**Six-axis motion platform: product brief**

**Who needs it and why**
- Driving-research labs, and small workshops that build their own simulators, need a motion base for one seated driver.
- They mount their own cockpits, write their own motion cues and do their own repairs.

**Motion and load**
- Payload 250 kg, with its centre of mass about 300 mm above the mounting face.
- Roll, pitch and yaw of ±35° each; a sideways shift during a tilt is acceptable.
- Heave of 140 mm in all; surge and sway of ±80 mm from mid-height.
- Heave speed 500 mm/s. Acceleration 2 g in heave and 1 g sideways.
- The driver must feel no knock when the motion reverses.
- If power fails or the stop button is pressed, the platform stays where it is with the driver aboard.

**Size and mass**
- Mounting face no higher than 600 mm when lowered, so that a driver can step in.
- Floor space at rest within 1,000 × 900 mm, leads aside.
- Under 120 kg without payload, for delivery by pallet truck.

**What it fits**
- Cockpit frame: six M10 screws, evenly spaced on a Ø390 mm circle.
- Flat concrete floor, to which it is bolted.
- 220 V single phase, 2,400 W rated motor power in all. Drives and controller stand in a separate cabinet, outside this brief.

**Use and environment**
- Indoors, 10 to 35 °C, ordinary room dust, several hours of motion a day.
- Wearing parts and motors can be changed in the lab with hand tools.

**Volume and cost**
- 60 platforms a year, built to order.
- Mechanics and motors to cost no more than €9,000 per platform, without cabinet.

## Design

**What 250 kg asks of six legs**

The top plate and its six joint blocks add about 27 kg, so 277 kg moves. Level and lowered, a leg bears 277 × 9.81 / 6 / 0.89 ≈ 510 N. At 35° of yaw, three legs carry nearly everything: 277 × 9.81 / 3 / 0.96 ≈ 940 N each. At 35° of tilt I estimate 1,190 N with the load's centre at plate height, and 500 N more for each 100 mm above it. Heave at 2 g needs 277 × 3 × 9.81 / 6 / 0.89 ≈ 1,530 N, and the rotors' inertia roughly doubles that: 3,150 N, still to be tested.

**Getting the driver in below 600 mm**

| Layout | At the brief's limits | Result |
|---|---|---|
| Crank arms with push rods | 75 mm crank × 1,530 N = 115 N m, so at least 30:1 after a 3.8 N m motor, before its rotor's inertia | Six low-play reducers strain the cost aim |
| Screw leg, motor in line | The 147 mm motor lengthens the leg; face at about 670 mm | Too high |
| Screw leg, motor folded alongside | Face at 509 mm | Chosen |

The lower pins lie 328 mm out and the upper ones 179 mm, both 96 mm apart in pairs, with the patterns turned by 60°. Each leg then spans 214 mm sideways and leans 23° at mid-height. With both ends at 179 mm it would span 96 mm and lean 10°, with less than half the sideways force.

The working stroke is 150 mm, from 470 to 620 mm between pins. Pitching 35° nose up takes 472 to 618 mm, so little is spare.

**Force and speed from 400 W**

Six motors share 2,400 W, which rules out the next size up. A 10 mm lead straight from the motor gives 1.27 × 2π / 0.01 × 0.9 = 718 N, too little for full yaw. Pulleys of 18 and 32 teeth raise this to 1,277 N rated and 3,820 N peak. Heave at 500 mm/s needs at most 470 mm/s from a leg. The leg reaches 500 mm/s at 5,333 rpm, below the motor's 6,000; a 2:1 drive would sit on that limit. At full speed 400 W leaves about 720 N, enough for a level load.

The motor's 2 N m brake holds 2 × 1,117 / 0.9 ≈ 2,480 N at the rod. The controller limits a leg's standing load to 1,650 N, two thirds of that.

**Twelve joints that are one joint**

Ball-ended rods don't swing far enough: the upper joint rolls to about 67°. Cross-type universal joints would, but need a second fork at each end. I use a bearing block with a radial shaft, whose flattened eye is pinned in the leg's fork. Block and shaft are the same in all twelve places, which serves the cost aim.

The price is an overhang. The Ø20 journal's root lies 39.5 mm from the pin: 3,820 × 39.5 / 785 mm³ ≈ 192 MPa at peak. A Ø17 one would bear 313 MPa, close to the estimated fatigue limit even of 42CrMo4 with a ground 2 mm fillet. Two angular contact bearings of 20 × 42 × 12 mm, back to back, remove the play. Their load centres lie 50 mm apart, so the nearer one takes 3,820 × 89 / 50 ≈ 6.8 kN.

Bearings of 47 mm would leave the 48 mm block no wall, and a wider block would come closer to the fork, which clears it by 4 mm. With 42 mm the wall is 3 mm beside the bearings and 1.75 mm at the circlip grooves. Its mean stress at peak is 6,800 / (2 × 3 × 12) ≈ 94 MPa, to which bending adds.

**Keeping screw torque away from the driver**

A leg between two such joints needs one more freedom, about its own axis. Letting the rod turn with the nut would save a bearing pair, but 6.8 N m of screw torque would then reverse through the pins. Two acetal keys hold the piston in the barrel instead, and the upper fork swivels on a preloaded pair.

**Pieces, materials and processes at 60 a year**

| Pieces | Material | Process and what it asks |
|---|---|---|
| Base and top plate | S235, 9.53 and 12.7 mm | Laser cut, then drilled, tapped and reamed: flat, holes square to the face |
| Blocks, clevises, forks, swivel covers | C45 | Milled: few set-ups, open slots |
| Joint shafts, rod ends | 42CrMo4 | Turned and ground: reliefs behind threads |
| Joint pins | 16MnCr5 | Turned, case hardened, ground: undercut below the head |
| Belt housings | 6061-T6 | Milled from two sides: rounded pockets |
| Barrels | 6063-T6 | Extruded, then honed: constant section |
| Bearing housings, front caps | 6061-T6 | Turned: seat and spigot in one chucking |
| Rods | C45 tube | Turned, ground, hard chromed |
| Pistons | 7075-T6 | Turned, key pockets milled |

An aluminium top plate of the same thickness would save 13 kg of the 277 kg moved. That 5% doesn't justify its price, so both plates are steel. About 100 m of barrel section a year justifies one extrusion die; no other piece has a mould or casting pattern.

Bought: motors, ball screws, pulleys, belts, bearings, lined bushes, seals and fasteners.

**Leads that move with the motors**

Power and encoder leads leave each motor's outer face, hang in a free loop and end in latching plugs. The base plate has its own earth screw. The legs carry no switches; absolute encoders set the travel limits.

**Limp legs on the bench**

Dowels are pressed into the bare plates, and six blocks go on the base. Each cylinder is built from its bearing housing upward, then down through belt drive and clevis. The legs can't stand until the top plate joins them, so a jig on the base holds barrels and upper blocks. The plate comes down onto the blocks and is screwed from below.

For a belt change, the platform is propped and the leg unpinned at its foot. Clevis, cover and screw pulley come off. That pulley has no flanges, so it slides back into the slack belt.

**Check against the brief**

| Target | Verdict |
|---|---|
| 250 kg, level | Drives met: 510 N against 1,277 N rated. Joint, screw and swivel bearings to be checked against their static ratings, and the joint blocks' walls for bending |
| Yaw ±35° | Met: 522 to 598 mm of leg, 940 N |
| Roll and pitch ±35°, load at 300 mm | **Missed**: about 24° with 250 kg, and only for short spells, as 1,650 N is above the drives' rating. Full tilt needs the centre within 90 mm of the plate, or about 150 kg at 300 mm, and a shift of 14 to 65 mm. At 300 mm, 250 kg would load a leg with 1,190 + 3 × 500 = 2,690 N, 2.1 times the drives' rating and more than the brakes hold. Question to the buyer before release: is 24° enough, or may the motors exceed 2,400 W? |
| Heave 140 mm | Met: 163 mm |
| Surge and sway ±80 mm | Stroke met, even at ±90 mm: 517 to 586 mm of leg, within 470 to 620 mm; joint clearance to be tested |
| Heave 500 mm/s | Met; above about 300 mm/s the motor is past its rated speed |
| 2 g heave, 1 g sideways | To be tested; estimates are 3,150 N of 3,820 N, and 1.2 g |
| No knock | To be tested: 0.03 mm play at each upper pin, 0.05 mm at each lower one, 0.3 mm sideways along every pin, key play worth about 0.03 mm of leg length, and the ball nut's own play. If the pins' play is felt, they need preloaded bearings |
| Holds on power loss | **Missed** if a belt breaks. Standing load met while the belts are whole: 2,480 N against 1,650 N. Stopping from full speed to be tested |
| Face below 600 mm | Met: 509 mm, which leaves 91 mm for the screw brakes |
| Floor 1,000 × 900 mm | Met: base 863 × 755 mm |
| Under 120 kg | Met by estimate: 98 kg before the screw brakes, which must add less than 22 kg, longer legs included |
| Cockpit screws | Met: six M10 on Ø390 mm |
| Bolted to the floor | Twelve anchor holes provided; the anchors' pull is to be checked |
| Room dust, 10 to 35 °C, hours of motion a day | To be tested: rods have wipers and the bearings are sealed, but the eye bushes run dry and open. Motor heat at 35 °C and the life of bearings and ball screws are still to be worked out |
| 220 V, 2,400 W | Met at rating; short peaks draw more |
| Hand-tool service | To be tested |
| €9,000 | Not costed. Served by common joints, steel plates, small motors and a single extrusion die |

Weak spots, neither of which I accept; the first must be cured before release, as the model lacks the screw brakes and their sensors, and nobody may ride until then:
- The brake sits ahead of the belt, so a broken belt frees its leg, unseen by the motor's encoder. Each ball screw needs its own spring-applied brake, and a sensor that closes it when the screw stops following the motor; the leg must grow to hold them, so full tilt must be worked out again.
- Some mixes of leg length are singular or close a joint, and no stop in a leg can exclude them. The controller moves whole poses only, and stops all six legs if one strays by 1 mm. As that controller lies outside this brief, the hazard stays open: how far a leg runs on after the 1 mm must be worked out against the nearest such pose, and the buyer asked who builds these limits in.

design.py (build123d, millimetres) builds the pieces and their assembly, and ends with product, the parts list, where each made piece names the folder of its shop programs. Its other words: bodies: what moves as one, the first standing still; joins: how the copies of a body hold; joints: a tree, each at 0 in the pose drawn; stops: copies that meet at the end of a range; loops: pins that close a linkage; couples: gears, screws, belts and cables; cables: drawn only; order: each copy with the way it comes from, and how far; show: about six seconds of the product at work; carries: the load of its use; yearly: how many are made in a year; spec: the ratings, loads, sizes and flows of such a product; drives: what moves each axis; tools: tool points with their payload; unit: two parts of one bought reducer or screw. Part 1 of 2:

FILE: design.py
"""Six-axis Stewart motion platform: six fold-back servo cylinders between two steel plates."""

import math
from dataclasses import dataclass

from build123d import *


# ---------------------------------------------------------------- threads and fits
PITCH = {3: 0.5, 4: 0.7, 5: 0.8, 6: 1.0, 10: 1.5}
TAP_DRILL = {4: 3.3, 5: 4.2, 6: 5.0, 10: 8.5}
CLEAR = {4: 4.5, 5: 5.5, 6: 6.6}
HEAD = {4: 7.0, 5: 8.5, 6: 10.0, 10: 16.0}
KEY_AF = {4: 3, 5: 4, 6: 5, 10: 8}
CBORE = {4: (7.6, 4.2), 5: (9.5, 5.5), 6: (11.0, 6.5)}  # diameter, depth
LEAD_IN, SHAFT_LEAD_IN, FINE_LEAD_IN, EDGE = 0.5, 1, 0.7, 0.3  # chamfers: bores, shaft ends, threads of 1 mm pitch, broken edges
RELIEF_W, RELIEF_DEPTH = 3.15, 1.15  # behind threads of 1.5 pitch
FINE_PITCH, FINE_RELIEF_W = 1, 1.6  # under the lock nuts
RELIEF_OVER = 0.4  # a relief's diameter over its inside thread
K5 = 0.005  # a ground journal over its bearing's bore
PILOT_PLAY, MILLED_PLAY = 0.05, 0.2  # of a turned and of a milled spigot
BUSH_PRESS = 0.04  # a wrapped bush over its reamed or bored seat
HOOK_D = 4  # holes for a pin spanner DIN 1810 B

# ---------------------------------------------------------------- plates
BASE_T = 9.53
BASE_LONG, BASE_SHORT, BASE_CORNER, BASE_OPENING = 302, 453, 30, 230  # centre to long and short edges
ANCHOR_R, ANCHOR_X, ANCHOR_MID_R, ANCHOR_D, ANCHOR_MID_D = 435, 78, 289, 11, 9
TOP_T = 12.7
TOP_LONG, TOP_SHORT, TOP_CORNER, TOP_OPENING = 211, 294, 40, 80
PAYLOAD_R, PAYLOAD_M = 195, 10
SPARE_SCREWS = [(82, -216), (81, -154)]
EARTH_AT, EARTH_ANGLE, EARTH_M = (300, 20), 35, 5  # the frame's earth screw
EARTH_WASHER, LUG_D, LUG_T, LUG_L, LUG_BARREL_D, EARTH_LEAD_D = (5.3, 10, 0.6), 10, 0.8, 16, 5.5, 4.2
CORNERS = (0, 120, 240)
PAIR_X = 48  # half the distance between the two joints of a pair
FOOT_R, HEAD_R = 328, 179  # centre to the lower and upper pins

# ---------------------------------------------------------------- universal joints
BLOCK_L, BLOCK_W, AXIS_H, BLOCK_CHAMFER, BLOCK_BLEND = 48, 48, 34, 14, 8
BLOCK_FOOT_W, BLOCK_FOOT_T, BLOCK_FOOT_R = 80, 12, 5
BLOCK_ROW, BLOCK_SCREW_Y, BLOCK_M, DOWEL_D = 32.5, 16.5, 6, 8
DOWEL_L, DOWEL_PRESS = 20, 0.02  # pressed into the bare plates, until a setting sleeve as high as the block's foot stops the ram
DOWEL_PULL = (5, 8)  # the thread in its end that draws it: size and depth
DOWEL_SLIP, DOWEL_FREE = 0.03, 0.2  # in the block: one hole locates, the other clocks and takes up the pitch's error
JOINT_BEARING = (20, 42, 12)  # 7004: bore, outside, width
CLIP_T, CLIP_GROOVE_D, CLIP_GROOVE_W = 1.75, 44.5, 1.85  # DIN 472 for a 42 bore
REACH = 40  # pin to the block's face
BLOCK_MID = REACH + BLOCK_L / 2
JOINT_RINGS = (REACH, REACH + BLOCK_L - JOINT_BEARING[2])
EYE_D, EYE_W, EYE_FLAT_END, COLLAR_END = 34, 15, 30, 37.5
EYE_SWEEP = 20  # the flats' shoulders fall back to each side, so that the fork swings past the collar
EYE_BORE = 14
SHAFT_FILLET = 2  # at the journal's root, ground with it
SHAFT_SPACER_D, SHAFT_SPACER_BORE, SHAFT_SPACER_L = 26.5, JOINT_BEARING[0] + 0.1, REACH - COLLAR_END
SHAFT_NUT = (20, 35, 30, 11, 4, 6)  # lock nut RN20: thread, outside, flats, length, and its set screw's thread and length
SHAFT_END = REACH + BLOCK_L + SHAFT_NUT[3]
CENTRE_HOLE_DEPTH = 3  # 60 degrees
PIN_HEAD_D, PIN_HEAD_T = 16, 2
PIN_BORE, PIN_PLAY = 12, 0.02
PIN_HEAD_FLAT = 7.3  # from the axis; keys the lower pin in its seat
PIN_NOTCH = (5.2, 0.8)  # takes a set screw's tip, and locks the upper pin both ways: width and depth
PIN_UNDERCUT = (1.1, 0.3)  # under the head, for the grinding wheel: width and depth
BUSH_FLANGE_D, BUSH_FLANGE_T, BUSH_L = 20, 1, 6  # PTFE-lined flanged bush 12 x 14 x 7
EYE_BUSH_BORE = PIN_BORE + 0.01  # as fitted
FORK_W, SLOT_W = 36, EYE_W + 2 * BUSH_FLANGE_T + 0.3
EAR_MID = (FORK_W + SLOT_W) / 4
FORK_L, FORK_TOP, FORK_SHOULDER, FORK_SLOT_END, FORK_SLOT_CHAMFER = 70, 16, 4, 36, 0.8
FORK_SET_M, FORK_SET_L = 5, 12
CLEVIS_L, CLEVIS_W, CLEVIS_T, CLEVIS_R = 67, 64, 10, 3
EAR_R, CLEVIS_SPIGOT = 17, 2
KEEPER_M, KEEPER_R, KEEPER_ANGLE = 5, 11.5, 25
KEEPER_AT = (-KEEPER_R * math.sin(math.radians(KEEPER_ANGLE)), KEEPER_R * math.cos(math.radians(KEEPER_ANGLE)))

# ---------------------------------------------------------------- belt drive; z runs up the leg from the lower pin, x toward the motor
HOUSING_Z, HOUSING_H, HOUSING_W, HOUSING_IN, HOUSING_OUT = 30, 50, 64, -34, 102
DECK_Z = HOUSING_Z + HOUSING_H
DECK_T, ROOM_R, SCREW_ROOM, BELT_PLAY = 10, 6, 49, 1
MOTOR_DECK_T = 6  # lifts the nut bars clear of the belt
MOTOR_ROOM_X, MOTOR_ROOM_W, BOSS_X, BOSS_W, ROOM_END = 34.5, 58.8, 89, 34.8, 99.4
CLEVIS_M, CLEVIS_X, CLEVIS_TAP = 5, 27.5, 14  # four screws on a square
REGISTER_D, REGISTER_DEPTH = 59, 2.5  # takes the clevis's spigot
CLEVIS_SPIGOT_D = REGISTER_D - MILLED_PLAY
COVER_T, REBATE_DEPTH, REBATE_X, REBATE_RIM, REBATE_R, COVER_PLAY = 1.9, 2, 31.5, 1.4, 3.5, 0.4
COVER_M, COVER_X, COVER_Y, COVER_TAP = 4, 95, 10, 10
CENTRES, TENSION = 66.6, 1.5  # pulley centres for a 260 mm belt, and the motor's travel each way
PULLEY_PASS = 39
BAR_W, BAR_T = 8.5, 6.35
MOTOR_TEETH, SCREW_TEETH, BELT_TEETH = 18, 32, 52
BELT_PITCH, BELT_W, BELT_BACK, PITCH_OFFSET = 5, 15, 1.7, 0.57  # HTD 5M
MOTOR_PULLEY_R, SCREW_PULLEY_R = (teeth * BELT_PITCH / math.tau - PITCH_OFFSET for teeth in (MOTOR_TEETH, SCREW_TEETH))
BELT_LEAVES = math.degrees(math.acos((SCREW_PULLEY_R - MOTOR_PULLEY_R) / CENTRES))  # on both pulleys, from the x axis
PULLEY_L, PULLEY_FLANGE_D, PULLEY_FLANGE_T = 19, 32, 1.5
HUB_D, HUB_L, HUB_SET_M, HUB_SET_L = 26, 7, 4, 4  # on the motor's pulley, with its set screw
MOTOR_END_M, MOTOR_END_WASHER = 5, (5.3, 20, 1.5)  # keep the pulley on the motor's shaft
SCREW_END_M, SCREW_END_WASHER, PULLEY_NIP = 4, (4.3, 16, 1.5), 1  # clamp the other against the screw's lock nut
END_TAP = 12  # in both shafts

# ---------------------------------------------------------------- servo motor, standard 60 mm frame
MOTOR_W, MOTOR_L, MOTOR_CHAMFER, MOTOR_FLUTE_R = 60, 147, 12, 5.2
MOTOR_EAR_T, MOTOR_FLANGE_T, MOTOR_SEAMS, MOTOR_CAP_SCREW_Z = 7.5, 12.5, (77, 113), 119
MOTOR_PCD, MOTOR_M = 70, 5
MOTOR_PILOT_D, MOTOR_PILOT_L = 50, 3
MOTOR_HOLE = MOTOR_PCD / 2 / math.sqrt(2)
MOTOR_RECESS = (MOTOR_PILOT_D + MILLED_PLAY, MOTOR_PILOT_L + 1)  # in the deck: width and depth
MOTOR_SHAFT_D, MOTOR_SHAFT_L, MOTOR_KEY = 14, 30, (5, 22, 3, 2.3)  # key: width, length, depth in shaft and in hub
PULLEY_Z = DECK_Z - MOTOR_SHAFT_L
RIB_X, RIB_GROOVE_R = 14, 1  # grooves that set off the corner ribs of brake and cap
POWER_OUTLET, ENCODER_OUTLET = (10, 24, 19, 62), (10, 22, 18, 128)  # out, wide, high, its lower face
POWER_LEAD_D, ENCODER_LEAD_D = 6, 5
SLEEVE_X, SLEEVE_D, SLEEVE_L = 35, 8.5, 7  # guards each lead under its outlet
PLUG_L, PLUG_W, POWER_PLUG_H, ENCODER_PLUG_H = 24, 14, 10, 14
HOOD_L, HOOD_W, HOOD_GRIP, HOOD_LAP = 22, 18, 6, 4  # over the encoder plug's tail

# ---------------------------------------------------------------- cylinder
STROKE, OVERTRAVEL, LEAD = 150, 5, 10  # the working stroke, and the way on to a buffer at each end
TRAVEL = STROKE + 2 * OVERTRAVEL
END_W, END_R, FOOT_T, CAP_T = 52, 5, 13, 12
TIE_X, TIE_M = 19, 5  # tie screws on the 38 square of ISO 15552, 40 bore
BARREL_W, BARREL_R, BARREL_L = 51, 7, 273
BORE, SPIGOT_L, TIE_TAP = 40, 10, 16
GROOVE_X, GROOVE_W, GROOVE_DEPTH = 11.5, 5, 3  # sensor grooves in two faces
PANEL_W, PANEL_DEPTH = 30, 0.5  # in the other two
KEYWAY_W, KEYWAY_TO = 6.2, 22.4  # two, opposite each other, packed with grease
PORT_Z, PORT_M, PORT_PITCH, PLUG_HEAD_D, PLUG_HEAD_T = 19, 10, 1, 17, 3.5  # grease port
BREATHER_D = 4  # through the port's plug
BARREL_Z = DECK_Z + FOOT_T
CAP_Z = BARREL_Z + BARREL_L
SEAL, SEAL_GROOVE = (45, 1), (22.4, 23.6, 0.8)  # O-ring, between keyways and tie screws; its groove's radii and depth
SCREW_BEARING = (12, 28, 8)  # 7001, also in the swivel
PAIR_L = 2 * SCREW_BEARING[2]
PAIR_NUT = (12, 22, 19, 8, 3, 4)  # lock nut RN12
ABUTMENT_D, INNER_ABUTMENT_D = 23.5, 17
PILOT_L = 4  # the spigot runs on below the foot plate, into the belt housing's deck
RING_M, RING_PITCH, RING_HEX, RING_PILOT_D, RING_RELIEF_W = 32, 1, 22, 22.5, 2
RING_L = FOOT_T + SPIGOT_L - PAIR_L
SPACER_L = 3
BUFFER_D, BUFFER_BORE, BUFFER_T = 39, 32, 5
PISTON_Z = BARREL_Z + SPIGOT_L + BUFFER_T  # on the lower buffer
PISTON_D, PISTON_L = 39.4, CAP_Z - SPIGOT_L - BUFFER_T - PISTON_Z - TRAVEL
PISTON_PORT_Z, PISTON_PORT_D = BARREL_Z + PORT_Z - PISTON_Z, 4  # meets the grease port when retracted
GREASE_RING_D, GREASE_RING_W = 33.5, 4.15  # reaches the nut's grease hole at any angle
PISTON_HOOK_Z = 53  # between nut and rod
PISTON_SET_Z, PISTON_SET_M, PISTON_SET_L = (44, 64), 4, 6  # lock the threads of nut and rod
STRIP_Z, STRIP_W, STRIP_T, STRIP_PLAY = (10, 75), 6, 1.5, 0.08
STRIP_D = BORE - STRIP_PLAY
STRIP_GROOVE_D = STRIP_D - 2 * STRIP_T
KEY_W, KEY_L, KEY_H, KEY_FLOOR, KEY_Z, KEY_PLAY = 6, 34, 6, 15.8, 56, 0.1  # clear of the keyways' floors, which stay as extruded
NUT_D, NUT_L, NOSE_M, NOSE_PITCH, NOSE_L = 32, 38, 26, 1.5, 12  # 1610 ball nut with a threaded nose
NUT_PLAY, NUT_PIN_X, NUT_PIN_D, NUT_PIN_DEPTH = 0.02, 12.5, 3, 4  # its ground outside in the piston; two holes for a face spanner
SCREW_D, SCREW_SEAT_D, SCREW_KEY = 16, 10, (3, 16, 1.8, 1.4)
TIP_Z, TIP_D, TIP_L, TIP_BUSH_D = 326, 10, 10, 18.7
TIP_M, TIP_TAP, TIP_WASHER = 6, 13, (6.4, 18, 1.6)
ROD_FIT, ROD_PLAY, CHROME = 30, 0.03, 0.02
ROD_BORE, ROD_L, ROD_SPIGOT_L = 19.05, 215, 20  # 3/4 inch bore of the tube
ROD_PILOT_L = 7  # of its ground outside, in the piston
ROD_HOOK_Z = ROD_SPIGOT_L + ROD_PILOT_L + 3  # stays below the bush, and vents the rod's bore
ROD_D = ROD_FIT - ROD_PLAY - 2 * CHROME  # as ground
ROD_SEAT_Z = PISTON_L - ROD_PILOT_L
ROD_Z = PISTON_Z + ROD_SEAT_Z - ROD_SPIGOT_L
ROD_BUSH_D, ROD_BUSH_L, CAP_LAND_D = 34, 12, 31  # PTFE-lined bush 30 x 34 x 12
ROD_BUSH_BORE = ROD_FIT + 0.02  # as fitted
WIPER_D, WIPER_W, CAP_LIP_D, CAP_LIP_T, WIPER_GRIP = 38, 5, 34, 1.5, 0.5  # groove for a DHS 30 wiper
END_M, END_PITCH, END_SPIGOT_L, ROD_TAP = 22, 1.5, 26, 28
COLLAR_L, SWIVEL_GAP, SWIVEL_T = 9, 1, 6
COLLAR_HOOK_DEPTH = 5
SWIVEL_SPIGOT, SWIVEL_X, SWIVEL_M, SWIVEL_TAP = 1.3, 13.25, 4, 10
SWIVEL_NIP = 0.3  # the cover stands off the fork, so that it clamps the outer rings whatever their width
SWIVEL_SEAT = PAIR_L + SWIVEL_SPIGOT - SWIVEL_NIP
SWIVEL_Z = COLLAR_L + SWIVEL_GAP + SWIVEL_T + SWIVEL_SPIGOT  # rod's end to the swivel bearings
SWIVEL_THREAD_L, SWIVEL_ROOM = 9, 27
HEAD_L = COLLAR_L + SWIVEL_GAP + SWIVEL_T + SWIVEL_NIP + FORK_L  # rod's end to the upper pin
RETRACTED = ROD_Z + ROD_L + HEAD_L  # pin to pin, on the lower buffer

# ---------------------------------------------------------------- pose: the middle of the upper pins, and turns about x, y and z
POSE = (-5, -5, 470.5, 0, -2.4, -2)

UP = (Align.CENTER, Align.CENTER, Align.MIN)
DOWN = (Align.CENTER, Align.CENTER, Align.MAX)
FLIP = Rot(180, 0, 0)

# ---------------------------------------------------------------- turned profiles: (diameter, z), or (diameter, z, chamfer)
C = LEAD_IN


def journal(bore, shoulder, nut, end):
    """From a shaft's end down: the lock nut's thread, its relief under the last bearing, and the journal."""
    neck, relief = bore - FINE_RELIEF_W, nut - FINE_RELIEF_W
    return [(bore, end, FINE_LEAD_IN), (bore, nut), (neck, nut), (neck, relief), (bore + K5, relief), (bore + K5, shoulder)]


SHAFT_STEM = [*journal(JOINT_BEARING[0], COLLAR_END, REACH + BLOCK_L, SHAFT_END), (EYE_D, COLLAR_END, C)]
PIN_D = PIN_BORE - PIN_PLAY
NOTCH_FLOOR, NOTCH_Z = PIN_D / 2 - PIN_NOTCH[1], (EAR_MID - FORK_W / 2, -EAR_MID - FORK_W / 2)
SPIGOT_D = BORE - PILOT_PLAY


def broken(points):
    """A closed profile as (radius, z) corners, with its chamfers cut."""
    corners = [Vector(p[0] / 2, p[1]) for p in points]
    out = []
    for k, (p, here) in enumerate(zip(points, corners)):
        if len(p) == 2:
            out.append(here)
        else:
            out += [here + (other - here).normalized() * p[2] for other in (corners[k - 1], corners[(k + 1) % len(corners)])]
    return [(v.X, v.Y) for v in out]


def half_section(*points):
    with BuildSketch(Plane.XZ) as section:
        with BuildLine():
            Polyline(*broken(points), close=True)
        make_face()
    return section.sketch


def drill_depth(m, thread_depth):
    return thread_depth + 3 * PITCH[m]


def tapped(m, depth):
    """A blind tapped hole, down from z = 0, with the drill's point."""
    d, deep = TAP_DRILL[m], drill_depth(m, depth)
    with BuildPart(mode=Mode.PRIVATE) as hole:
        revolve(half_section((0, 0), (m, 0), (m, -depth), (d, -depth), (d, -deep), (0, -deep - 0.3 * d)), Axis.Z)
    return hole.part


def seat(d, depth, through=False):
    """A bore with a lead-in, down from z = 0; a through bore has one at each end."""
    far = [(d, -depth + C), (d + 2 * C, -depth)] if through else [(d, -depth)]
    with BuildPart(mode=Mode.PRIVATE) as bore:
        revolve(half_section((0, 0), (d + 2 * C, 0), (d, -C), *far, (0, -depth)), Axis.Z)
    return bore.part


def turned(x, y, angle):
    a = math.radians(angle)
    return x * math.cos(a) - y * math.sin(a), x * math.sin(a) + y * math.cos(a)


def four(x, y):
    return [(x, y), (-x, y), (-x, -y), (x, -y)]


# ---------------------------------------------------------------- plates
def plate_corners(long, short):
    half = (2 * long - short) / math.sqrt(3)
    return [turned(x, short, a) for a in CORNERS for x in (half, -half)]


def block_holes(middle, ys):
    """Holes under the six bearing blocks, whose middles are so far from the centre."""
    return [turned(side * PAIR_X + row, middle + y, a) for a in CORNERS for side in (1, -1) for row in (BLOCK_ROW, -BLOCK_ROW) for y in ys]


BASE_HOLES = {
    "screws": block_holes(FOOT_R + BLOCK_MID, (BLOCK_SCREW_Y, -BLOCK_SCREW_Y)),
    "dowels": block_holes(FOOT_R + BLOCK_MID, (0,)),
    "corner anchors": [turned(x, ANCHOR_R, a) for a in CORNERS for x in (ANCHOR_X, -ANCHOR_X)],
    "edge anchors": [turned(0, y, a) for a in CORNERS for y in (ANCHOR_R, -ANCHOR_MID_R)],
    "earth": [EARTH_AT],
}
TOP_HOLES = {
    "screws": block_holes(HEAD_R - BLOCK_MID, (BLOCK_SCREW_Y, -BLOCK_SCREW_Y)),
    "dowels": block_holes(HEAD_R - BLOCK_MID, (0,)),
    "payload": [turned(0, PAYLOAD_R, a) for a in range(0, 360, 60)],
}


def make_base_plate():
    with BuildPart() as plate:
        with BuildSketch() as outline:
            Polygon(*plate_corners(BASE_LONG, BASE_SHORT), align=None)
            fillet(outline.vertices(), BASE_CORNER)
            Circle(BASE_OPENING / 2, mode=Mode.SUBTRACT)
            for name, d in (("screws", BLOCK_M), ("dowels", DOWEL_D - DOWEL_PRESS), ("corner anchors", ANCHOR_D), ("edge anchors", ANCHOR_MID_D), ("earth", EARTH_M)):
                with Locations(*BASE_HOLES[name]):
                    Circle(d / 2, mode=Mode.SUBTRACT)
        extrude(amount=BASE_T)
        with Locations(*[(x, y, BASE_T) for x, y in BASE_HOLES["dowels"]]):
            add(seat(DOWEL_D - DOWEL_PRESS, 1), mode=Mode.SUBTRACT)
    return plate.part


def make_top_plate():
    with BuildPart() as plate:
        with BuildSketch() as outline:
            Polygon(*plate_corners(TOP_LONG, TOP_SHORT), align=None)
            fillet(outline.vertices(), TOP_CORNER)
            Circle(TOP_OPENING / 2, mode=Mode.SUBTRACT)
            for name, d in (("screws", BLOCK_M), ("dowels", DOWEL_D - DOWEL_PRESS), ("payload", PAYLOAD_M)):
                with Locations(*TOP_HOLES[name]):
                    Circle(d / 2, mode=Mode.SUBTRACT)
        extrude(amount=TOP_T)
        with Locations(*[Pos(x, y) * FLIP for x, y in TOP_HOLES["dowels"]]):
            add(seat(DOWEL_D - DOWEL_PRESS, 1), mode=Mode.SUBTRACT)
    return plate.part


# ---------------------------------------------------------------- universal joints
CLIP_Y = BLOCK_L / 2 - JOINT_BEARING[2]  # the face of a circlip that its bearing leans on


def make_bearing_block():
    """Stands on z = 0, its bore along y."""
    half, top = BLOCK_W / 2, AXIS_H + BLOCK_W / 2
    with BuildPart() as block:
        with BuildSketch(Plane.XZ) as body:
            Rectangle(BLOCK_W, top, align=(Align.CENTER, Align.MIN))
            chamfer(body.vertices().group_by(Axis.Y)[-1], BLOCK_CHAMFER)
            fillet(body.vertices().filter_by(lambda v: v.Y > AXIS_H), BLOCK_BLEND)
        extrude(amount=BLOCK_L / 2, both=True)
        with BuildSketch():
            RectangleRounded(BLOCK_FOOT_W, BLOCK_L, BLOCK_FOOT_R)
        extrude(amount=BLOCK_FOOT_T)
        with Locations(Plane.XZ.offset(BLOCK_L / 2) * Pos(0, AXIS_H)):
            add(seat(JOINT_BEARING[1], BLOCK_L, through=True), mode=Mode.SUBTRACT)
        with Locations(*[Plane.XZ.offset(way * (CLIP_Y - CLIP_GROOVE_W / 2)) * Pos(0, AXIS_H) for way in (1, -1)]):
            Cylinder(CLIP_GROOVE_D / 2, CLIP_GROOVE_W, mode=Mode.SUBTRACT)
        with Locations(*[(x, y, BLOCK_FOOT_T) for x, y in four(BLOCK_ROW, BLOCK_SCREW_Y)]):
            Cylinder(CBORE[BLOCK_M][0] / 2, CBORE[BLOCK_M][1], align=DOWN, mode=Mode.SUBTRACT)
            Hole(CLEAR[BLOCK_M] / 2)
        for x, play in ((BLOCK_ROW, DOWEL_SLIP), (-BLOCK_ROW, DOWEL_FREE)):
            with Locations(Pos(x, 0) * FLIP):
                add(seat(DOWEL_D + play, BLOCK_FOOT_T), mode=Mode.SUBTRACT)
    return block.part


def eye_flat():
    """What is milled from each side of the eye: x across it, y along the stem."""
    back = EYE_FLAT_END + EYE_D * math.tan(math.radians(EYE_SWEEP))
    with BuildSketch() as flat:
        Polygon((-EYE_D, -EYE_D), (EYE_D, -EYE_D), (EYE_D, back), (0, EYE_FLAT_END), (-EYE_D, back), align=None)
    return flat.sketch


def make_joint_shaft():
    """The pin's middle is the origin; the pin lies along y, the stem along z."""
    with BuildPart() as shaft:
        with BuildSketch(Plane.XZ):
            with BuildLine():
                Polyline((0, -EYE_D / 2), *broken([(0, SHAFT_END), *SHAFT_STEM, (EYE_D, 0)]))
                CenterArc((0, 0), EYE_D / 2, -90, 90)
            make_face()
        revolve(axis=Axis.Z)
        fillet(shaft.faces().filter_by(Plane.XY).sort_by(Axis.Z)[0].inner_wires()[0].edges(), SHAFT_FILLET)
        with Locations((0, 0, SHAFT_END)):
            Cone(0, CENTRE_HOLE_DEPTH * math.tan(math.radians(30)), CENTRE_HOLE_DEPTH, align=DOWN, mode=Mode.SUBTRACT)
        for way in (1, -1):
            extrude(Plane.XZ.offset(way * EYE_W / 2) * eye_flat(), way * EYE_D, mode=Mode.SUBTRACT)
        with Locations(Plane.XZ.offset(EYE_W / 2)):
            add(seat(EYE_BORE, EYE_W, through=True), mode=Mode.SUBTRACT)
    return shaft.part


def make_shaft_spacer():
    """Lies on the shaft's collar at z = 0 and abuts the first bearing, whose own corner is too small for the journal's fillet."""
    with BuildPart() as spacer:
        revolve(half_section((SHAFT_SPACER_BORE, 0, SHAFT_FILLET), (SHAFT_SPACER_D, 0), (SHAFT_SPACER_D, SHAFT_SPACER_L), (SHAFT_SPACER_BORE, SHAFT_SPACER_L)), Axis.Z)
    return spacer.part


def make_joint_pin():
    """The flat on its head shows where the notches lie."""
    width, neck = PIN_UNDERCUT[0], PIN_D - 2 * PIN_UNDERCUT[1]
    beyond = (Align.MIN, Align.CENTER, Align.CENTER)
    with BuildPart() as pin:
        revolve(half_section((0, PIN_HEAD_T), (PIN_HEAD_D, PIN_HEAD_T, EDGE), (PIN_HEAD_D, 0), (neck, 0), (neck, -width),
                             (PIN_D, -width), (PIN_D, -FORK_W, SHAFT_LEAD_IN), (0, -FORK_W)), Axis.Z)
        with Locations((PIN_HEAD_FLAT, 0, 0)):
            Box(PIN_HEAD_D, PIN_HEAD_D, 2 * PIN_HEAD_T, align=beyond, mode=Mode.SUBTRACT)
        with Locations(*[(NOTCH_FLOOR, 0, z) for z in NOTCH_Z]):
            Box(PIN_D, PIN_D, PIN_NOTCH[0], align=beyond, mode=Mode.SUBTRACT)
    return pin.part


def pin_head_seat():
    """Its flat lies toward +x."""
    with BuildSketch() as section:
        Circle((PIN_HEAD_D + MILLED_PLAY) / 2)
        with Locations((PIN_HEAD_FLAT + MILLED_PLAY / 2, 0)):
            Rectangle(PIN_HEAD_D, PIN_HEAD_D, align=(Align.MIN, Align.CENTER), mode=Mode.SUBTRACT)
    return section.sketch


CLEVIS_Z = HOUSING_Z - CLEVIS_T


def make_foot_clevis():
    """The pin's middle is the origin. Either ear takes the pin's head and its keeper screw."""
    with BuildPart() as clevis:
        with BuildSketch(Plane.XZ):
            Circle(EAR_R)
            Rectangle(2 * EAR_R, CLEVIS_Z, align=(Align.CENTER, Align.MIN))
        extrude(amount=FORK_W / 2, both=True)
        Box(CLEVIS_L, SLOT_W, 2 * CLEVIS_Z, mode=Mode.SUBTRACT)
        with BuildSketch(Plane.XY.offset(CLEVIS_Z)):
            RectangleRounded(CLEVIS_L, CLEVIS_W, CLEVIS_R)
        extrude(amount=CLEVIS_T)
        with BuildSketch(Plane.XY.offset(HOUSING_Z)):
            Circle(CLEVIS_SPIGOT_D / 2)
        extrude(amount=CLEVIS_SPIGOT)
        chamfer(clevis.edges().group_by(Axis.Z)[-1], C)
        with Locations(*four(CLEVIS_X, CLEVIS_X)):
            Hole(CLEAR[CLEVIS_M] / 2)
        with Locations(Plane.XZ):
            Hole(PIN_BORE / 2)
            with Locations(KEEPER_AT):
                Hole(KEEPER_M / 2)
        for way in (1, -1):
            floor = Plane((0, way * (FORK_W / 2 - PIN_HEAD_T), 0), x_dir=(0, 0, -1), z_dir=(0, way, 0))
            extrude(floor * pin_head_seat(), PIN_HEAD_T, mode=Mode.SUBTRACT)
            with Locations(floor):
                add(seat(PIN_BORE, 1), mode=Mode.SUBTRACT)
    return clevis.part


def make_rod_fork():
    """The pin's middle is the origin. The foot holds the swivel's bearings."""
    with BuildPart() as fork:
        with BuildSketch(Plane.XZ) as side:
            with Locations((0, FORK_TOP)):
                Rectangle(FORK_W, FORK_TOP + FORK_L, align=(Align.CENTER, Align.MAX))
            chamfer(side.vertices().group_by(Axis.Y)[-1], FORK_TOP - FORK_SHOULDER)
        extrude(amount=FORK_W / 2, both=True)
        with BuildSketch(Plane.YZ):
            SlotOverall(2 * FORK_SLOT_END, SLOT_W, rotation=90)
        extrude(amount=FORK_W, both=True, mode=Mode.SUBTRACT)
        for face in (Plane.YZ, -Plane.YZ):
            with BuildSketch(face.offset(FORK_W / 2)):
                SlotOverall(2 * (FORK_SLOT_END + FORK_SLOT_CHAMFER), SLOT_W + 2 * FORK_SLOT_CHAMFER, rotation=90)
            extrude(amount=-2 * FORK_SLOT_CHAMFER, taper=45, mode=Mode.SUBTRACT)
        with Locations(Plane.XZ.offset(FORK_W / 2)):
            add(seat(PIN_BORE, FORK_W, through=True), mode=Mode.SUBTRACT)
        with Locations(*[Plane.YZ * Pos(y, 0) for y in (EAR_MID, -EAR_MID)]):
            Cylinder(FORK_SET_M / 2, FORK_W, align=UP, mode=Mode.SUBTRACT)
        with Locations(Pos(0, 0, -FORK_L) * Rot(180, 0, 0)):
            add(seat(SCREW_BEARING[1], SWIVEL_SEAT), mode=Mode.SUBTRACT)
            Cylinder(ABUTMENT_D / 2, SWIVEL_ROOM, align=DOWN, mode=Mode.SUBTRACT)
            with Locations(*four(SWIVEL_X, SWIVEL_X)):
                add(tapped(SWIVEL_M, SWIVEL_TAP), mode=Mode.SUBTRACT)
    return fork.part


def make_swivel_cover():
    """Faces the fork's foot at z = 0; its spigot clamps the outer rings. Its corners stand free, so its screws are tightened crosswise, to 1.3 N m only."""
    with BuildPart() as cover:
        Box(FORK_W, FORK_W, SWIVEL_T, align=DOWN)
        Cylinder((SCREW_BEARING[1] - MILLED_PLAY) / 2, SWIVEL_SPIGOT, align=UP)
        chamfer(cover.edges().group_by(Axis.Z)[-1], EDGE)
        Hole(ABUTMENT_D / 2)
        with Locations(*[Pos(x, y, -SWIVEL_T) * Rot(180, 0, 0) for x, y in four(SWIVEL_X, SWIVEL_X)]):
            Cylinder(CBORE[SWIVEL_M][0] / 2, CBORE[SWIVEL_M][1], align=DOWN, mode=Mode.SUBTRACT)
            Hole(CLEAR[SWIVEL_M] / 2)
    return cover.part


SWIVEL_TOP = SWIVEL_Z + PAIR_L
ROD_END_STEM = [*journal(SCREW_BEARING[0], SWIVEL_Z, SWIVEL_TOP, SWIVEL_TOP + SWIVEL_THREAD_L), (INNER_ABUTMENT_D, SWIVEL_Z), (INNER_ABUTMENT_D, COLLAR_L), (ROD_D, COLLAR_L, C)]
ROD_END_SPIGOT = [(ROD_D, 0, EDGE), (END_M - 2 * RELIEF_DEPTH, 0), (END_M - 2 * RELIEF_DEPTH, -RELIEF_W), (END_M, -RELIEF_W), (END_M, -END_SPIGOT_L, SHAFT_LEAD_IN)]


def make_rod_end():
    """Its collar seats on the rod at z = 0; a pin spanner in the collar tightens it to 40 N m, against the piston's two keys."""
    with BuildPart() as end:
        revolve(half_section((0, SWIVEL_TOP + SWIVEL_THREAD_L), *ROD_END_STEM, *ROD_END_SPIGOT, (0, -END_SPIGOT_L)), Axis.Z)
        with Locations(Plane.YZ.offset(COLLAR_HOOK_DEPTH - ROD_D / 2) * Pos(0, COLLAR_L / 2)):
            Cylinder(HOOK_D / 2, COLLAR_HOOK_DEPTH, align=DOWN, mode=Mode.SUBTRACT)
            Cone(HOOK_D / 2, 0, 0.3 * HOOK_D, align=UP, mode=Mode.SUBTRACT)
    return end.part


# ---------------------------------------------------------------- belt drive
ROOM_DEPTH, MOTOR_ROOM_DEPTH = HOUSING_H - DECK_T, HOUSING_H - MOTOR_DECK_T
REBATE = (REBATE_X, HOUSING_OUT - REBATE_RIM, HOUSING_W / 2 - REBATE_RIM)  # from x, to x, half its width
MOTOR_SCREWS = [(CENTRES + x, y) for x, y in four(MOTOR_HOLE, MOTOR_HOLE)]
TIE_ROOM = (-SCREW_ROOM / 2, SCREW_ROOM / 2, -SCREW_ROOM / 2, SCREW_ROOM / 2, ROOM_R)  # from x, to x, from y, to y, corner radius
MOTOR_ROOMS = [
    (MOTOR_ROOM_X, BOSS_X, -MOTOR_ROOM_W / 2, MOTOR_ROOM_W / 2, ROOM_R),
    (CENTRES, ROOM_END, BOSS_W / 2, MOTOR_ROOM_W / 2, ROOM_R - 0.1),
    (CENTRES, ROOM_END, -MOTOR_ROOM_W / 2, -BOSS_W / 2, ROOM_R - 0.1),
]


def belt_outline(out):
    """Round both pulleys, so far outside their teeth."""
    with BuildSketch() as outline:
        with BuildLine():
            big = CenterArc((0, 0), SCREW_PULLEY_R + out, BELT_LEAVES, 360 - 2 * BELT_LEAVES)
            small = CenterArc((CENTRES, 0), MOTOR_PULLEY_R + out, -BELT_LEAVES, 2 * BELT_LEAVES)
            Line(big @ 1, small @ 0)
            Line(small @ 1, big @ 0)
        make_face()
    return outline.sketch


def make_belt_housing():
    """Open below at z = 0, the ball screw on the z axis; barrel and motor stand on its deck."""
    with BuildPart() as housing:
        with Locations((HOUSING_IN, 0)):
            Box(HOUSING_OUT - HOUSING_IN, HOUSING_W, HOUSING_H, align=(Align.MIN, Align.CENTER, Align.MIN))
        extrude(belt_outline(BELT_BACK + BELT_PLAY), ROOM_DEPTH, mode=Mode.SUBTRACT)
        for rooms, depth in (([TIE_ROOM], ROOM_DEPTH), (MOTOR_ROOMS, MOTOR_ROOM_DEPTH)):
            with BuildSketch():
                for x0, x1, y0, y1, r in rooms:
                    with Locations(((x0 + x1) / 2, (y0 + y1) / 2)):
                        RectangleRounded(x1 - x0, y1 - y0, r)
            extrude(amount=depth, mode=Mode.SUBTRACT)
        Cylinder(REGISTER_D / 2, REGISTER_DEPTH, align=UP, mode=Mode.SUBTRACT)
        with BuildSketch():
            with Locations(((REBATE[0] + REBATE[1]) / 2, 0)):
                RectangleRounded(REBATE[1] - REBATE[0], 2 * REBATE[2], REBATE_R)
        extrude(amount=REBATE_DEPTH, mode=Mode.SUBTRACT)
        deck = Plane.XY.offset(HOUSING_H)
        with Locations(deck):
            add(seat(BORE, DECK_T), mode=Mode.SUBTRACT)
        with BuildSketch(deck):  # the motor slides here to tension the belt
            with Locations((CENTRES, 0)):
                SlotCenterToCenter(2 * TENSION, MOTOR_RECESS[0])
        extrude(amount=-MOTOR_RECESS[1], mode=Mode.SUBTRACT)
        chamfer(housing.faces().sort_by(Axis.Z)[-1].inner_wires().sort_by(Axis.X)[-1].edges(), C)
        with BuildSketch(deck):
            with Locations((CENTRES, 0)):
                SlotCenterToCenter(2 * TENSION, PULLEY_PASS)
            with Locations(*MOTOR_SCREWS):
                SlotCenterToCenter(2 * TENSION, CLEAR[MOTOR_M])
            with Locations(*four(TIE_X, TIE_X)):
                Circle(CLEAR[TIE_M] / 2)
        extrude(amount=-DECK_T, mode=Mode.SUBTRACT)
        with Locations(*[(x, y, ROOM_DEPTH) for x, y in four(TIE_X, TIE_X)]):
            Cylinder(CBORE[TIE_M][0] / 2, CBORE[TIE_M][1], align=UP, mode=Mode.SUBTRACT)
        with Locations(*[Pos(x, y, 0) * Rot(180, 0, 0) for x, y in four(CLEVIS_X, CLEVIS_X)]):
            add(tapped(CLEVIS_M, CLEVIS_TAP), mode=Mode.SUBTRACT)
        with Locations(*[Pos(COVER_X, y, REBATE_DEPTH) * Rot(180, 0, 0) for y in (COVER_Y, -COVER_Y)]):
            add(tapped(COVER_M, COVER_TAP), mode=Mode.SUBTRACT)
    return housing.part


def make_belt_cover():
    """Lies in the housing's rebate; the clevis traps its inner end."""
    with BuildPart() as cover:
        with BuildSketch():
            with Locations(((REBATE[0] + REBATE[1]) / 2, 0)):
                RectangleRounded(REBATE[1] - REBATE[0] - 2 * COVER_PLAY, 2 * (REBATE[2] - COVER_PLAY), REBATE_R)
            with Locations((COVER_X, COVER_Y), (COVER_X, -COVER_Y)):
                Circle(CLEAR[COVER_M] / 2, mode=Mode.SUBTRACT)
        extrude(amount=COVER_T)
    return cover.part


def make_motor_nut_bar():
    with BuildPart() as bar:
        with BuildSketch():
            SlotCenterToCenter(2 * MOTOR_HOLE, BAR_W)
            with Locations((MOTOR_HOLE, 0), (-MOTOR_HOLE, 0)):
                Circle(MOTOR_M / 2, mode=Mode.SUBTRACT)
        extrude(amount=BAR_T)
    return bar.part


# ---------------------------------------------------------------- cylinder
FOOT_TOP = FOOT_T + SPIGOT_L
WIPER_Z = CAP_T - CAP_LIP_T - WIPER_W
BUSH_END = ROD_BUSH_L - SPIGOT_L


def end_plate_section():
    with BuildSketch() as section:
        RectangleRounded(END_W, END_W, END_R)
        with Locations(*four(TIE_X, TIE_X)):
            Circle(CLEAR[TIE_M] / 2, mode=Mode.SUBTRACT)
    return section.sketch


def make_bearing_housing():
    """The barrel's foot plate; stands on the deck at z = 0."""
    relief = PAIR_L - RING_RELIEF_W
    inner, outer, deep = SEAL_GROOVE
    with BuildPart() as foot:
        extrude(end_plate_section(), FOOT_T)
        revolve(half_section((0, FOOT_TOP), (SPIGOT_D, FOOT_TOP, C), (SPIGOT_D, -PILOT_L, C), (0, -PILOT_L)), Axis.Z)
        revolve(half_section((0, FOOT_TOP), (RING_M, FOOT_TOP), (RING_M, PAIR_L), (RING_M + RELIEF_OVER, PAIR_L), (RING_M + RELIEF_OVER, relief), (SCREW_BEARING[1] + 2 * C, relief),
                             (SCREW_BEARING[1], relief - C), (SCREW_BEARING[1], 0), (ABUTMENT_D, 0), (ABUTMENT_D, -PILOT_L), (0, -PILOT_L)), Axis.Z, mode=Mode.SUBTRACT)
        revolve(half_section((2 * inner, FOOT_T), (2 * outer, FOOT_T), (2 * outer, FOOT_T - deep), (2 * inner, FOOT_T - deep)), Axis.Z, mode=Mode.SUBTRACT)
    return foot.part


def make_bearing_ring():
    """A hollow lock screw that clamps the outer rings."""
    with BuildPart() as ring:
        revolve(half_section((RING_PILOT_D, 0), (RING_M, 0, FINE_LEAD_IN), (RING_M, RING_L, FINE_LEAD_IN), (RING_PILOT_D, RING_L)), Axis.Z)
        with BuildSketch():
            RegularPolygon(RING_HEX / 2, 6, major_radius=False)
        extrude(amount=RING_L, mode=Mode.SUBTRACT)
    return ring.part


SPACER_BORE = SCREW_BEARING[0] + 0.1


def make_screw_spacer():
    with BuildPart() as spacer:
        revolve(half_section((SPACER_BORE, 0), (INNER_ABUTMENT_D, 0), (INNER_ABUTMENT_D, SPACER_L, EDGE), (SPACER_BORE, SPACER_L, EDGE)), Axis.Z)
    return spacer.part


def barrel_section(bore=BORE):
    with BuildSketch() as section:
        RectangleRounded(BARREL_W, BARREL_W, BARREL_R)
        with Locations(*four(GROOVE_X, BARREL_W / 2)):
            RectangleRounded(GROOVE_W, 2 * GROOVE_DEPTH, 1, mode=Mode.SUBTRACT)
        fillet(section.vertices().filter_by(lambda v: math.isclose(abs(v.Y), BARREL_W / 2) and abs(v.X) < GROOVE_X + GROOVE_W), 0.6)
        with PolarLocations(BARREL_W / 2, 2):
            Rectangle(2 * PANEL_DEPTH, PANEL_W, mode=Mode.SUBTRACT)
        Circle(bore / 2, mode=Mode.SUBTRACT)
        Rectangle(2 * KEYWAY_TO, KEYWAY_W, mode=Mode.SUBTRACT)
        with Locations(*four(TIE_X, TIE_X)):
            Circle(TAP_DRILL[TIE_M] / 2, mode=Mode.SUBTRACT)
    return section.sketch


def make_barrel():
    """Its bore is finished after extruding: it guides the piston and centres both end plates."""
    with BuildPart() as barrel:
        extrude(barrel_section(), BARREL_L)
        with Locations(*[(x, y, z) for x, y in four(TIE_X, TIE_X) for z in (TIE_TAP / 2, BARREL_L - TIE_TAP / 2)]):
            Cylinder(TIE_M / 2, TIE_TAP, mode=Mode.SUBTRACT)
        with Locations(Plane.XZ * Pos(0, PORT_Z)):
            Cylinder(PORT_M / 2, BARREL_W, align=UP, mode=Mode.SUBTRACT)
    return barrel.part


def make_front_cap():
    """Bears on the barrel at z = 0; holds the rod's bush and wiper."""
    inner, outer, deep = SEAL_GROOVE
    with BuildPart() as cap:
        extrude(end_plate_section(), CAP_T)
        revolve(half_section((0, 0), (SPIGOT_D, 0), (SPIGOT_D, -SPIGOT_L, C), (0, -SPIGOT_L)), Axis.Z)
        revolve(half_section((0, -SPIGOT_L), (ROD_BUSH_D + 2 * C, -SPIGOT_L), (ROD_BUSH_D, C - SPIGOT_L), (ROD_BUSH_D, BUSH_END), (CAP_LAND_D, BUSH_END), (CAP_LAND_D, WIPER_Z),
                             (WIPER_D, WIPER_Z), (WIPER_D, WIPER_Z + WIPER_W), (CAP_LIP_D, WIPER_Z + WIPER_W), (CAP_LIP_D, CAP_T), (0, CAP_T)), Axis.Z, mode=Mode.SUBTRACT)
        revolve(half_section((2 * inner, 0), (2 * outer, 0), (2 * outer, deep), (2 * inner, deep)), Axis.Z, mode=Mode.SUBTRACT)
        with Locations(*[(x, y, CAP_T) for x, y in four(TIE_X, TIE_X)]):
            Cylinder(CBORE[TIE_M][0] / 2, CBORE[TIE_M][1], align=DOWN, mode=Mode.SUBTRACT)
    return cap.part


def make_buffer_ring():
    with BuildPart() as ring:
        Cylinder(BUFFER_D / 2, BUFFER_T, align=UP)
        Hole(BUFFER_BORE / 2)
    return ring.part


def make_piston():
    """Its skirt centres the ball nut and its top the rod; both share the thread between. Air passes it along the barrel's keyways."""
    with BuildPart() as piston:
        revolve(half_section((NUT_D, 0, C), (PISTON_D, 0, C), (PISTON_D, PISTON_L, C), (ROD_FIT, PISTON_L, C), (ROD_FIT, ROD_SEAT_Z), (NOSE_M, ROD_SEAT_Z),
                             (NOSE_M, NUT_L), (NUT_D, NUT_L)), Axis.Z)
        for z in STRIP_Z:
            revolve(half_section((STRIP_GROOVE_D, z), (BORE, z), (BORE, z + STRIP_W), (STRIP_GROOVE_D, z + STRIP_W)), Axis.Z, mode=Mode.SUBTRACT)
        with BuildSketch(*[Plane.YZ.rotated((0, 0, angle)).offset(KEY_FLOOR) for angle in (0, 180)]):
            with Locations((0, KEY_Z)):
                SlotOverall(KEY_L, KEY_W, rotation=90)
        extrude(amount=KEY_H, mode=Mode.SUBTRACT)
        with Locations((0, 0, PISTON_PORT_Z)):
            Cylinder(GREASE_RING_D / 2, GREASE_RING_W, mode=Mode.SUBTRACT)
        for z, d in ((PISTON_PORT_Z, PISTON_PORT_D), (PISTON_HOOK_Z, HOOK_D)):
            with Locations(Plane.XZ * Pos(0, z)):
                Cylinder(d / 2, BORE, align=UP, mode=Mode.SUBTRACT)
        with Locations(*[Plane.XZ * Pos(0, z) for z in PISTON_SET_Z]):
            Cylinder(PISTON_SET_M / 2, BORE, align=DOWN, mode=Mode.SUBTRACT)
    return piston.part


def make_guide_key():
    with BuildPart() as key:
        with BuildSketch():
            SlotOverall(KEY_L - MILLED_PLAY, KEY_W - KEY_PLAY)
        extrude(amount=KEY_H)
    return key.part


ROD_SPIGOT = [(NOSE_M, 0, SHAFT_LEAD_IN), (NOSE_M, ROD_SPIGOT_L - RELIEF_W), (NOSE_M - 2 * RELIEF_DEPTH, ROD_SPIGOT_L - RELIEF_W),
              (NOSE_M - 2 * RELIEF_DEPTH, ROD_SPIGOT_L), (ROD_D, ROD_SPIGOT_L, EDGE)]


def make_rod():
    tap_end = ROD_L - ROD_TAP
    with BuildPart() as rod:
        revolve(half_section((ROD_BORE, 0, C), *ROD_SPIGOT, (ROD_D, ROD_L, C), (END_M, ROD_L), (END_M, tap_end), (END_M + RELIEF_OVER, tap_end),
                             (END_M + RELIEF_OVER, tap_end - RELIEF_W), (ROD_BORE, tap_end - RELIEF_W)), Axis.Z)
        with Locations(Plane.XZ * Pos(0, ROD_HOOK_Z)):
            Cylinder(HOOK_D / 2, ROD_D, align=UP, mode=Mode.SUBTRACT)
    return rod.part


TIP_BUSH_BORE = TIP_D + 0.1


def make_tip_bush():
    with BuildPart() as bush:
        revolve(half_section((TIP_BUSH_BORE, 0), (TIP_BUSH_D, 0), (TIP_BUSH_D, TIP_L, SHAFT_LEAD_IN), (TIP_BUSH_BORE, TIP_L, C)), Axis.Z)
    return bush.part


# ---------------------------------------------------------------- bought: motor, screw, belt drive
def motor_section(inset=0.0):
    with BuildSketch() as section:
        Rectangle(MOTOR_W - 2 * inset, MOTOR_W - 2 * inset)
        chamfer(section.vertices(), MOTOR_CHAMFER - 0.6 * inset)
        fillet(section.vertices(), 3)
        with Locations(*four(MOTOR_HOLE, MOTOR_HOLE)):
            Circle(MOTOR_FLUTE_R + inset, mode=Mode.SUBTRACT)
    return section.sketch


def make_motor_flange():
    with BuildPart() as flange:
        with BuildSketch():
            RectangleRounded(MOTOR_W, MOTOR_W, 4)
            with Locations(*four(MOTOR_HOLE, MOTOR_HOLE)):
                Circle(CLEAR[MOTOR_M] / 2, mode=Mode.SUBTRACT)
        extrude(amount=MOTOR_EAR_T)
        extrude(motor_section(), MOTOR_FLANGE_T)
        Cylinder(MOTOR_PILOT_D / 2, MOTOR_PILOT_L, align=DOWN)
        Hole(MOTOR_SHAFT_D / 2 + 0.05)
    return flange.part


def make_cross_head(d, high):
    with BuildPart(mode=Mode.PRIVATE) as head:
        Cylinder(d / 2, high, align=UP)
        with Locations((0, 0, high)):
            for angle in (0, 90):
                Box(0.65 * d, 0.15 * d, high / 2, rotation=(0, 0, angle), align=DOWN, mode=Mode.SUBTRACT)
    return head.part


def make_motor_case():
    """Stator, brake and encoder cap, with the two lead outlets."""
    seam, cap_screws = 0.8, [turned(17.5, 26.5, a) for a in range(0, 360, 90)]
    with BuildPart() as case:
        for z0, z1 in zip((MOTOR_FLANGE_T - seam, *MOTOR_SEAMS), (*MOTOR_SEAMS, MOTOR_L)):
            extrude(Pos(0, 0, z0 + seam) * motor_section(), z1 - z0 - seam)
        chamfer(case.edges().group_by(Axis.Z)[-1], 0.8)
        extrude(Pos(0, 0, MOTOR_FLANGE_T) * motor_section(0.5), MOTOR_SEAMS[-1])
        with Locations(*[(x, y, MOTOR_SEAMS[0]) for x, y in four(RIB_X, MOTOR_W / 2) + four(MOTOR_W / 2, RIB_X)]):
            Cylinder(RIB_GROOVE_R, MOTOR_L, align=UP, mode=Mode.SUBTRACT)
        with Locations(*[(x, y, MOTOR_CAP_SCREW_Z) for x, y in cap_screws]):
            Cylinder(3.6, MOTOR_L, align=UP, mode=Mode.SUBTRACT)
            add(make_cross_head(5, 2.5))
        for (out, wide, high, z), lead_d in ((POWER_OUTLET, POWER_LEAD_D), (ENCODER_OUTLET, ENCODER_LEAD_D)):
            with BuildPart(mode=Mode.PRIVATE) as outlet:
                with Locations((MOTOR_W / 2 - 2, 0, z)):
                    Box(out + 2, wide, high, align=(Align.MIN, Align.CENTER, Align.MIN))
                fillet(outlet.edges().group_by(Axis.X)[1] + outlet.edges().group_by(Axis.X)[2], 2)
                with Locations(*[Plane.YZ.offset(MOTOR_W / 2 + out) * Pos(y, z + high / 2) for y in (wide / 2 - 4.5, 4.5 - wide / 2)]):
                    add(make_cross_head(4, 1))
                with Locations((SLEEVE_X, 0, z + 2)):
                    Cone(lead_d / 2 + 0.5, SLEEVE_D / 2, SLEEVE_L + 2, align=DOWN)
            add(outlet.part)
        with Locations((0, 0, MOTOR_FLANGE_T)):
            Cylinder(MOTOR_SHAFT_D / 2 + 0.05, MOTOR_SEAMS[0], align=UP, mode=Mode.SUBTRACT)
    return case.part


def keyway(d, key, z):
    """A DIN 6885 keyway on the +x side of a shaft."""
    with BuildPart(mode=Mode.PRIVATE) as way:
        with BuildSketch(Plane.YZ.offset(d / 2 - key[2])):
            with Locations((0, z)):
                SlotOverall(key[1], key[0], rotation=90)
        extrude(amount=key[0])
    return way.part


MOTOR_KEY_Z, SCREW_KEY_Z = 64, 60
SCREW_END_Z, SCREW_THREAD_Z = PULLEY_Z + PULLEY_NIP, PULLEY_Z + PULLEY_L + C
HUB_SET_Z = PULLEY_L + HUB_L / 2


def make_motor_shaft():
    with BuildPart() as shaft:
        revolve(half_section((0, -MOTOR_SHAFT_L), (MOTOR_SHAFT_D, -MOTOR_SHAFT_L, C), (MOTOR_SHAFT_D, MOTOR_FLANGE_T + MOTOR_SEAMS[0] - 0.1), (0, MOTOR_FLANGE_T + MOTOR_SEAMS[0] - 0.1)), Axis.Z)
        add(keyway(MOTOR_SHAFT_D, MOTOR_KEY, MOTOR_KEY_Z - DECK_Z), mode=Mode.SUBTRACT)
        with Locations(Pos(0, 0, -MOTOR_SHAFT_L) * FLIP):
            add(tapped(MOTOR_END_M, END_TAP), mode=Mode.SUBTRACT)
    return shaft.part

def make_key(key):
    with BuildPart() as piece:
        with BuildSketch():
            SlotOverall(key[1], key[0])
        extrude(amount=key[0])
    return piece.part


def make_ball_screw():
    """Drawn in place along the leg, at its outside diameter; the ends come machined."""
    ground, shoulder = SCREW_BEARING[0] + K5, DECK_Z + PAIR_L
    with BuildPart() as screw:
        revolve(half_section((0, SCREW_END_Z), (SCREW_SEAT_D, SCREW_END_Z, C), (SCREW_SEAT_D, SCREW_THREAD_Z), (SCREW_BEARING[0], SCREW_THREAD_Z, C), (SCREW_BEARING[0], DECK_Z), (ground, DECK_Z),
                             (ground, shoulder), (SCREW_D, shoulder), (SCREW_D, TIP_Z, C), (TIP_D, TIP_Z), (TIP_D, TIP_Z + TIP_L, C), (0, TIP_Z + TIP_L)), Axis.Z)
        add(keyway(SCREW_SEAT_D, SCREW_KEY, SCREW_KEY_Z), mode=Mode.SUBTRACT)
        with Locations((0, 0, TIP_Z + TIP_L)):
            add(tapped(TIP_M, TIP_TAP), mode=Mode.SUBTRACT)
        with Locations(Pos(0, 0, SCREW_END_Z) * FLIP):
            add(tapped(SCREW_END_M, END_TAP), mode=Mode.SUBTRACT)
    return screw.part


def make_ball_nut():
    d = NUT_D - NUT_PLAY
    with BuildPart() as nut:
        revolve(half_section((SCREW_D + 0.1, 0.5), (d, 0.5, C), (d, NUT_L, C), (NOSE_M, NUT_L), (NOSE_M, NUT_L + NOSE_L, 1), (SCREW_D + 0.1, NUT_L + NOSE_L)), Axis.Z)
        with Locations(Plane.XZ * Pos(0, PISTON_PORT_Z)):
            Cylinder(1.5, NUT_D, align=UP, mode=Mode.SUBTRACT)
        with Locations((NUT_PIN_X, 0, 0.5), (-NUT_PIN_X, 0, 0.5)):
            Cylinder(NUT_PIN_D / 2, NUT_PIN_DEPTH, align=UP, mode=Mode.SUBTRACT)
    return nut.part


def make_pulley(teeth, r, bore, key, flanged):
    """The motor's pulley guides the belt; the screw's is plain, so that it slides into the belt's loop."""
    length = PULLEY_L + HUB_L * flanged
    with BuildPart() as pulley:
        with BuildSketch():
            Circle(r)
            with PolarLocations(r, teeth):
                SlotOverall(4.4, 3.3, mode=Mode.SUBTRACT)
        extrude(amount=PULLEY_L)
        if flanged:
            with Locations((0, 0, 0), (0, 0, PULLEY_L - PULLEY_FLANGE_T)):
                Cylinder(PULLEY_FLANGE_D / 2, PULLEY_FLANGE_T, align=UP)
            with Locations((0, 0, PULLEY_L)):
                Cylinder(HUB_D / 2, HUB_L, align=UP)
            with Locations(Plane.YZ * Pos(0, HUB_SET_Z)):
                Cylinder(HUB_SET_M / 2, HUB_D, align=UP, mode=Mode.SUBTRACT)
        with Locations((0, 0, length)):
            add(seat(bore, length, through=True), mode=Mode.SUBTRACT)
        Box(bore / 2 + key[3], key[0], length, align=(Align.MIN, Align.CENTER, Align.MIN), mode=Mode.SUBTRACT)
    return pulley.part


def belt_teeth():
    """Where each tooth stands on the belt's inner face; they are evenly spaced along its cords."""
    cords, places = belt_outline(PITCH_OFFSET).wire(), []
    start = cords.param_at_point((-SCREW_PULLEY_R - PITCH_OFFSET, 0, 0))
    for k in range(BELT_TEETH):
        along = (start + k / BELT_TEETH) % 1
        places.append(Plane(cords @ along, x_dir=(cords % along).cross(Vector(0, 0, 1)), z_dir=(0, 0, 1)).location * Pos(-PITCH_OFFSET, 0))
    return places


def make_belt():
    with BuildPart() as belt:
        with BuildSketch():
            add(belt_outline(BELT_BACK))
            add(belt_outline(0), mode=Mode.SUBTRACT)
            with Locations(*[place * Pos(-0.3, 0) for place in belt_teeth()]):
                SlotOverall(3.5, 3)
        extrude(amount=BELT_W)
    return belt.part


# ---------------------------------------------------------------- bought: bearings, seals, fasteners, plugs
def ring_split(size):
    return size[0] + 0.32 * (size[1] - size[0])


def make_inner_ring(size):
    with BuildPart() as ring:
        revolve(half_section((size[0], 0, 0.3), (ring_split(size), 0), (ring_split(size), size[2]), (size[0], size[2], 0.3)), Axis.Z)
    return ring.part


def make_outer_ring(size):
    """With the balls and the seals, which lie below the ring's faces."""
    bore, d, w = size
    inside, land = ring_split(size) + 0.1, d - 0.3 * (d - bore)
    with BuildPart() as ring:
        revolve(half_section((inside, 0.5), (land, 0.5), (land, 0), (d, 0, 0.3), (d, w, 0.3), (land, w), (land, w - 0.5), (inside, w - 0.5)), Axis.Z)
    return ring.part


def make_eye_bush():
    """Its flange stands on z = 0 and is the joint's thrust washer; bore and flange are lined, and run dry."""
    d = EYE_BORE + BUSH_PRESS
    with BuildPart() as bush:
        revolve(half_section((EYE_BUSH_BORE, BUSH_FLANGE_T, C), (BUSH_FLANGE_D, BUSH_FLANGE_T), (BUSH_FLANGE_D, 0), (d, 0), (d, -BUSH_L, C), (EYE_BUSH_BORE, -BUSH_L)), Axis.Z)
    return bush.part


def make_rod_bush():
    d = ROD_BUSH_D + BUSH_PRESS
    with BuildPart() as bush:
        revolve(half_section((ROD_BUSH_BORE, 0, C), (d, 0), (d, ROD_BUSH_L, C), (ROD_BUSH_BORE, ROD_BUSH_L, C)), Axis.Z)
    return bush.part


def make_circlip():
    with BuildPart() as clip:
        with BuildSketch():
            Circle(CLIP_GROOVE_D / 2)
            with Locations((0, 0.8)):
                Circle(CLIP_GROOVE_D / 2 - 3.2, mode=Mode.SUBTRACT)
            with Locations((5.5, 18), (-5.5, 18)):
                Circle(2.8)
                Circle(1.25, mode=Mode.SUBTRACT)
            Rectangle(6, CLIP_GROOVE_D, align=(Align.CENTER, Align.MIN), mode=Mode.SUBTRACT)
        extrude(amount=CLIP_T)
    return clip.part


def make_washer(bore, d, t):
    with BuildPart() as washer:
        Cylinder(d / 2, t, align=UP)
        Hole(bore / 2)
    return washer.part


def make_guide_strip():
    with BuildPart() as strip:
        with BuildSketch():
            Circle(STRIP_D / 2)
            Circle(STRIP_GROOVE_D / 2, mode=Mode.SUBTRACT)
            Rectangle(1.5, BORE, align=(Align.CENTER, Align.MIN), mode=Mode.SUBTRACT)
        extrude(amount=STRIP_W - 0.2)
    return strip.part


def make_wiper():
    top, lip = WIPER_W + CAP_LIP_T, ROD_FIT - WIPER_GRIP
    with BuildPart() as wiper:
        revolve(half_section((CAP_LAND_D, 0), (WIPER_D, 0), (WIPER_D, WIPER_W), (CAP_LIP_D - 0.2, WIPER_W), (CAP_LIP_D - 0.2, top - 1),
                             (lip, top), (lip, top - 1), (CAP_LAND_D, WIPER_W - 1)), Axis.Z)
    return wiper.part


def make_o_ring():
    with BuildPart() as ring:
        Torus((SEAL[0] + SEAL[1]) / 2, SEAL[1] / 2)
    return ring.part


def make_grease_plug():
    """The cylinder breathes through it."""
    with BuildPart() as plug:
        revolve(half_section((0, PLUG_HEAD_T), (PLUG_HEAD_D, PLUG_HEAD_T, 0.8), (PLUG_HEAD_D, 0), (PORT_M, 0), (PORT_M, -5, C), (0, -5)), Axis.Z)
        extrude(socket(5, PLUG_HEAD_T), -4, mode=Mode.SUBTRACT)
        Hole(BREATHER_D / 2)
    return plug.part


def socket(across, z):
    with BuildSketch(Plane.XY.offset(z)) as hexagon:
        RegularPolygon(across / 2, 6, major_radius=False)
    return hexagon.sketch


def make_cap_screw(m, length):
    with BuildPart() as screw:
        revolve(half_section((0, m), (HEAD[m], m, m / 10), (HEAD[m], 0), (m, 0), (m, -length, min(0.12 * m, 0.6)), (0, -length)), Axis.Z)
        extrude(socket(KEY_AF[m], m), -0.55 * m, mode=Mode.SUBTRACT)
    return screw.part


def make_button_screw(m, length):
    d, high = 1.9 * m, 0.55 * m
    with BuildPart() as screw:
        revolve(half_section((0, high), (0.45 * d, high), (0.9 * d, 0.4 * high), (d, 0.15 * high), (d, 0), (m, 0), (m, -length, 0.12 * m), (0, -length)), Axis.Z)
        extrude(socket({4: 2.5, 5: 3}[m], high), -0.4 * m, mode=Mode.SUBTRACT)
    return screw.part
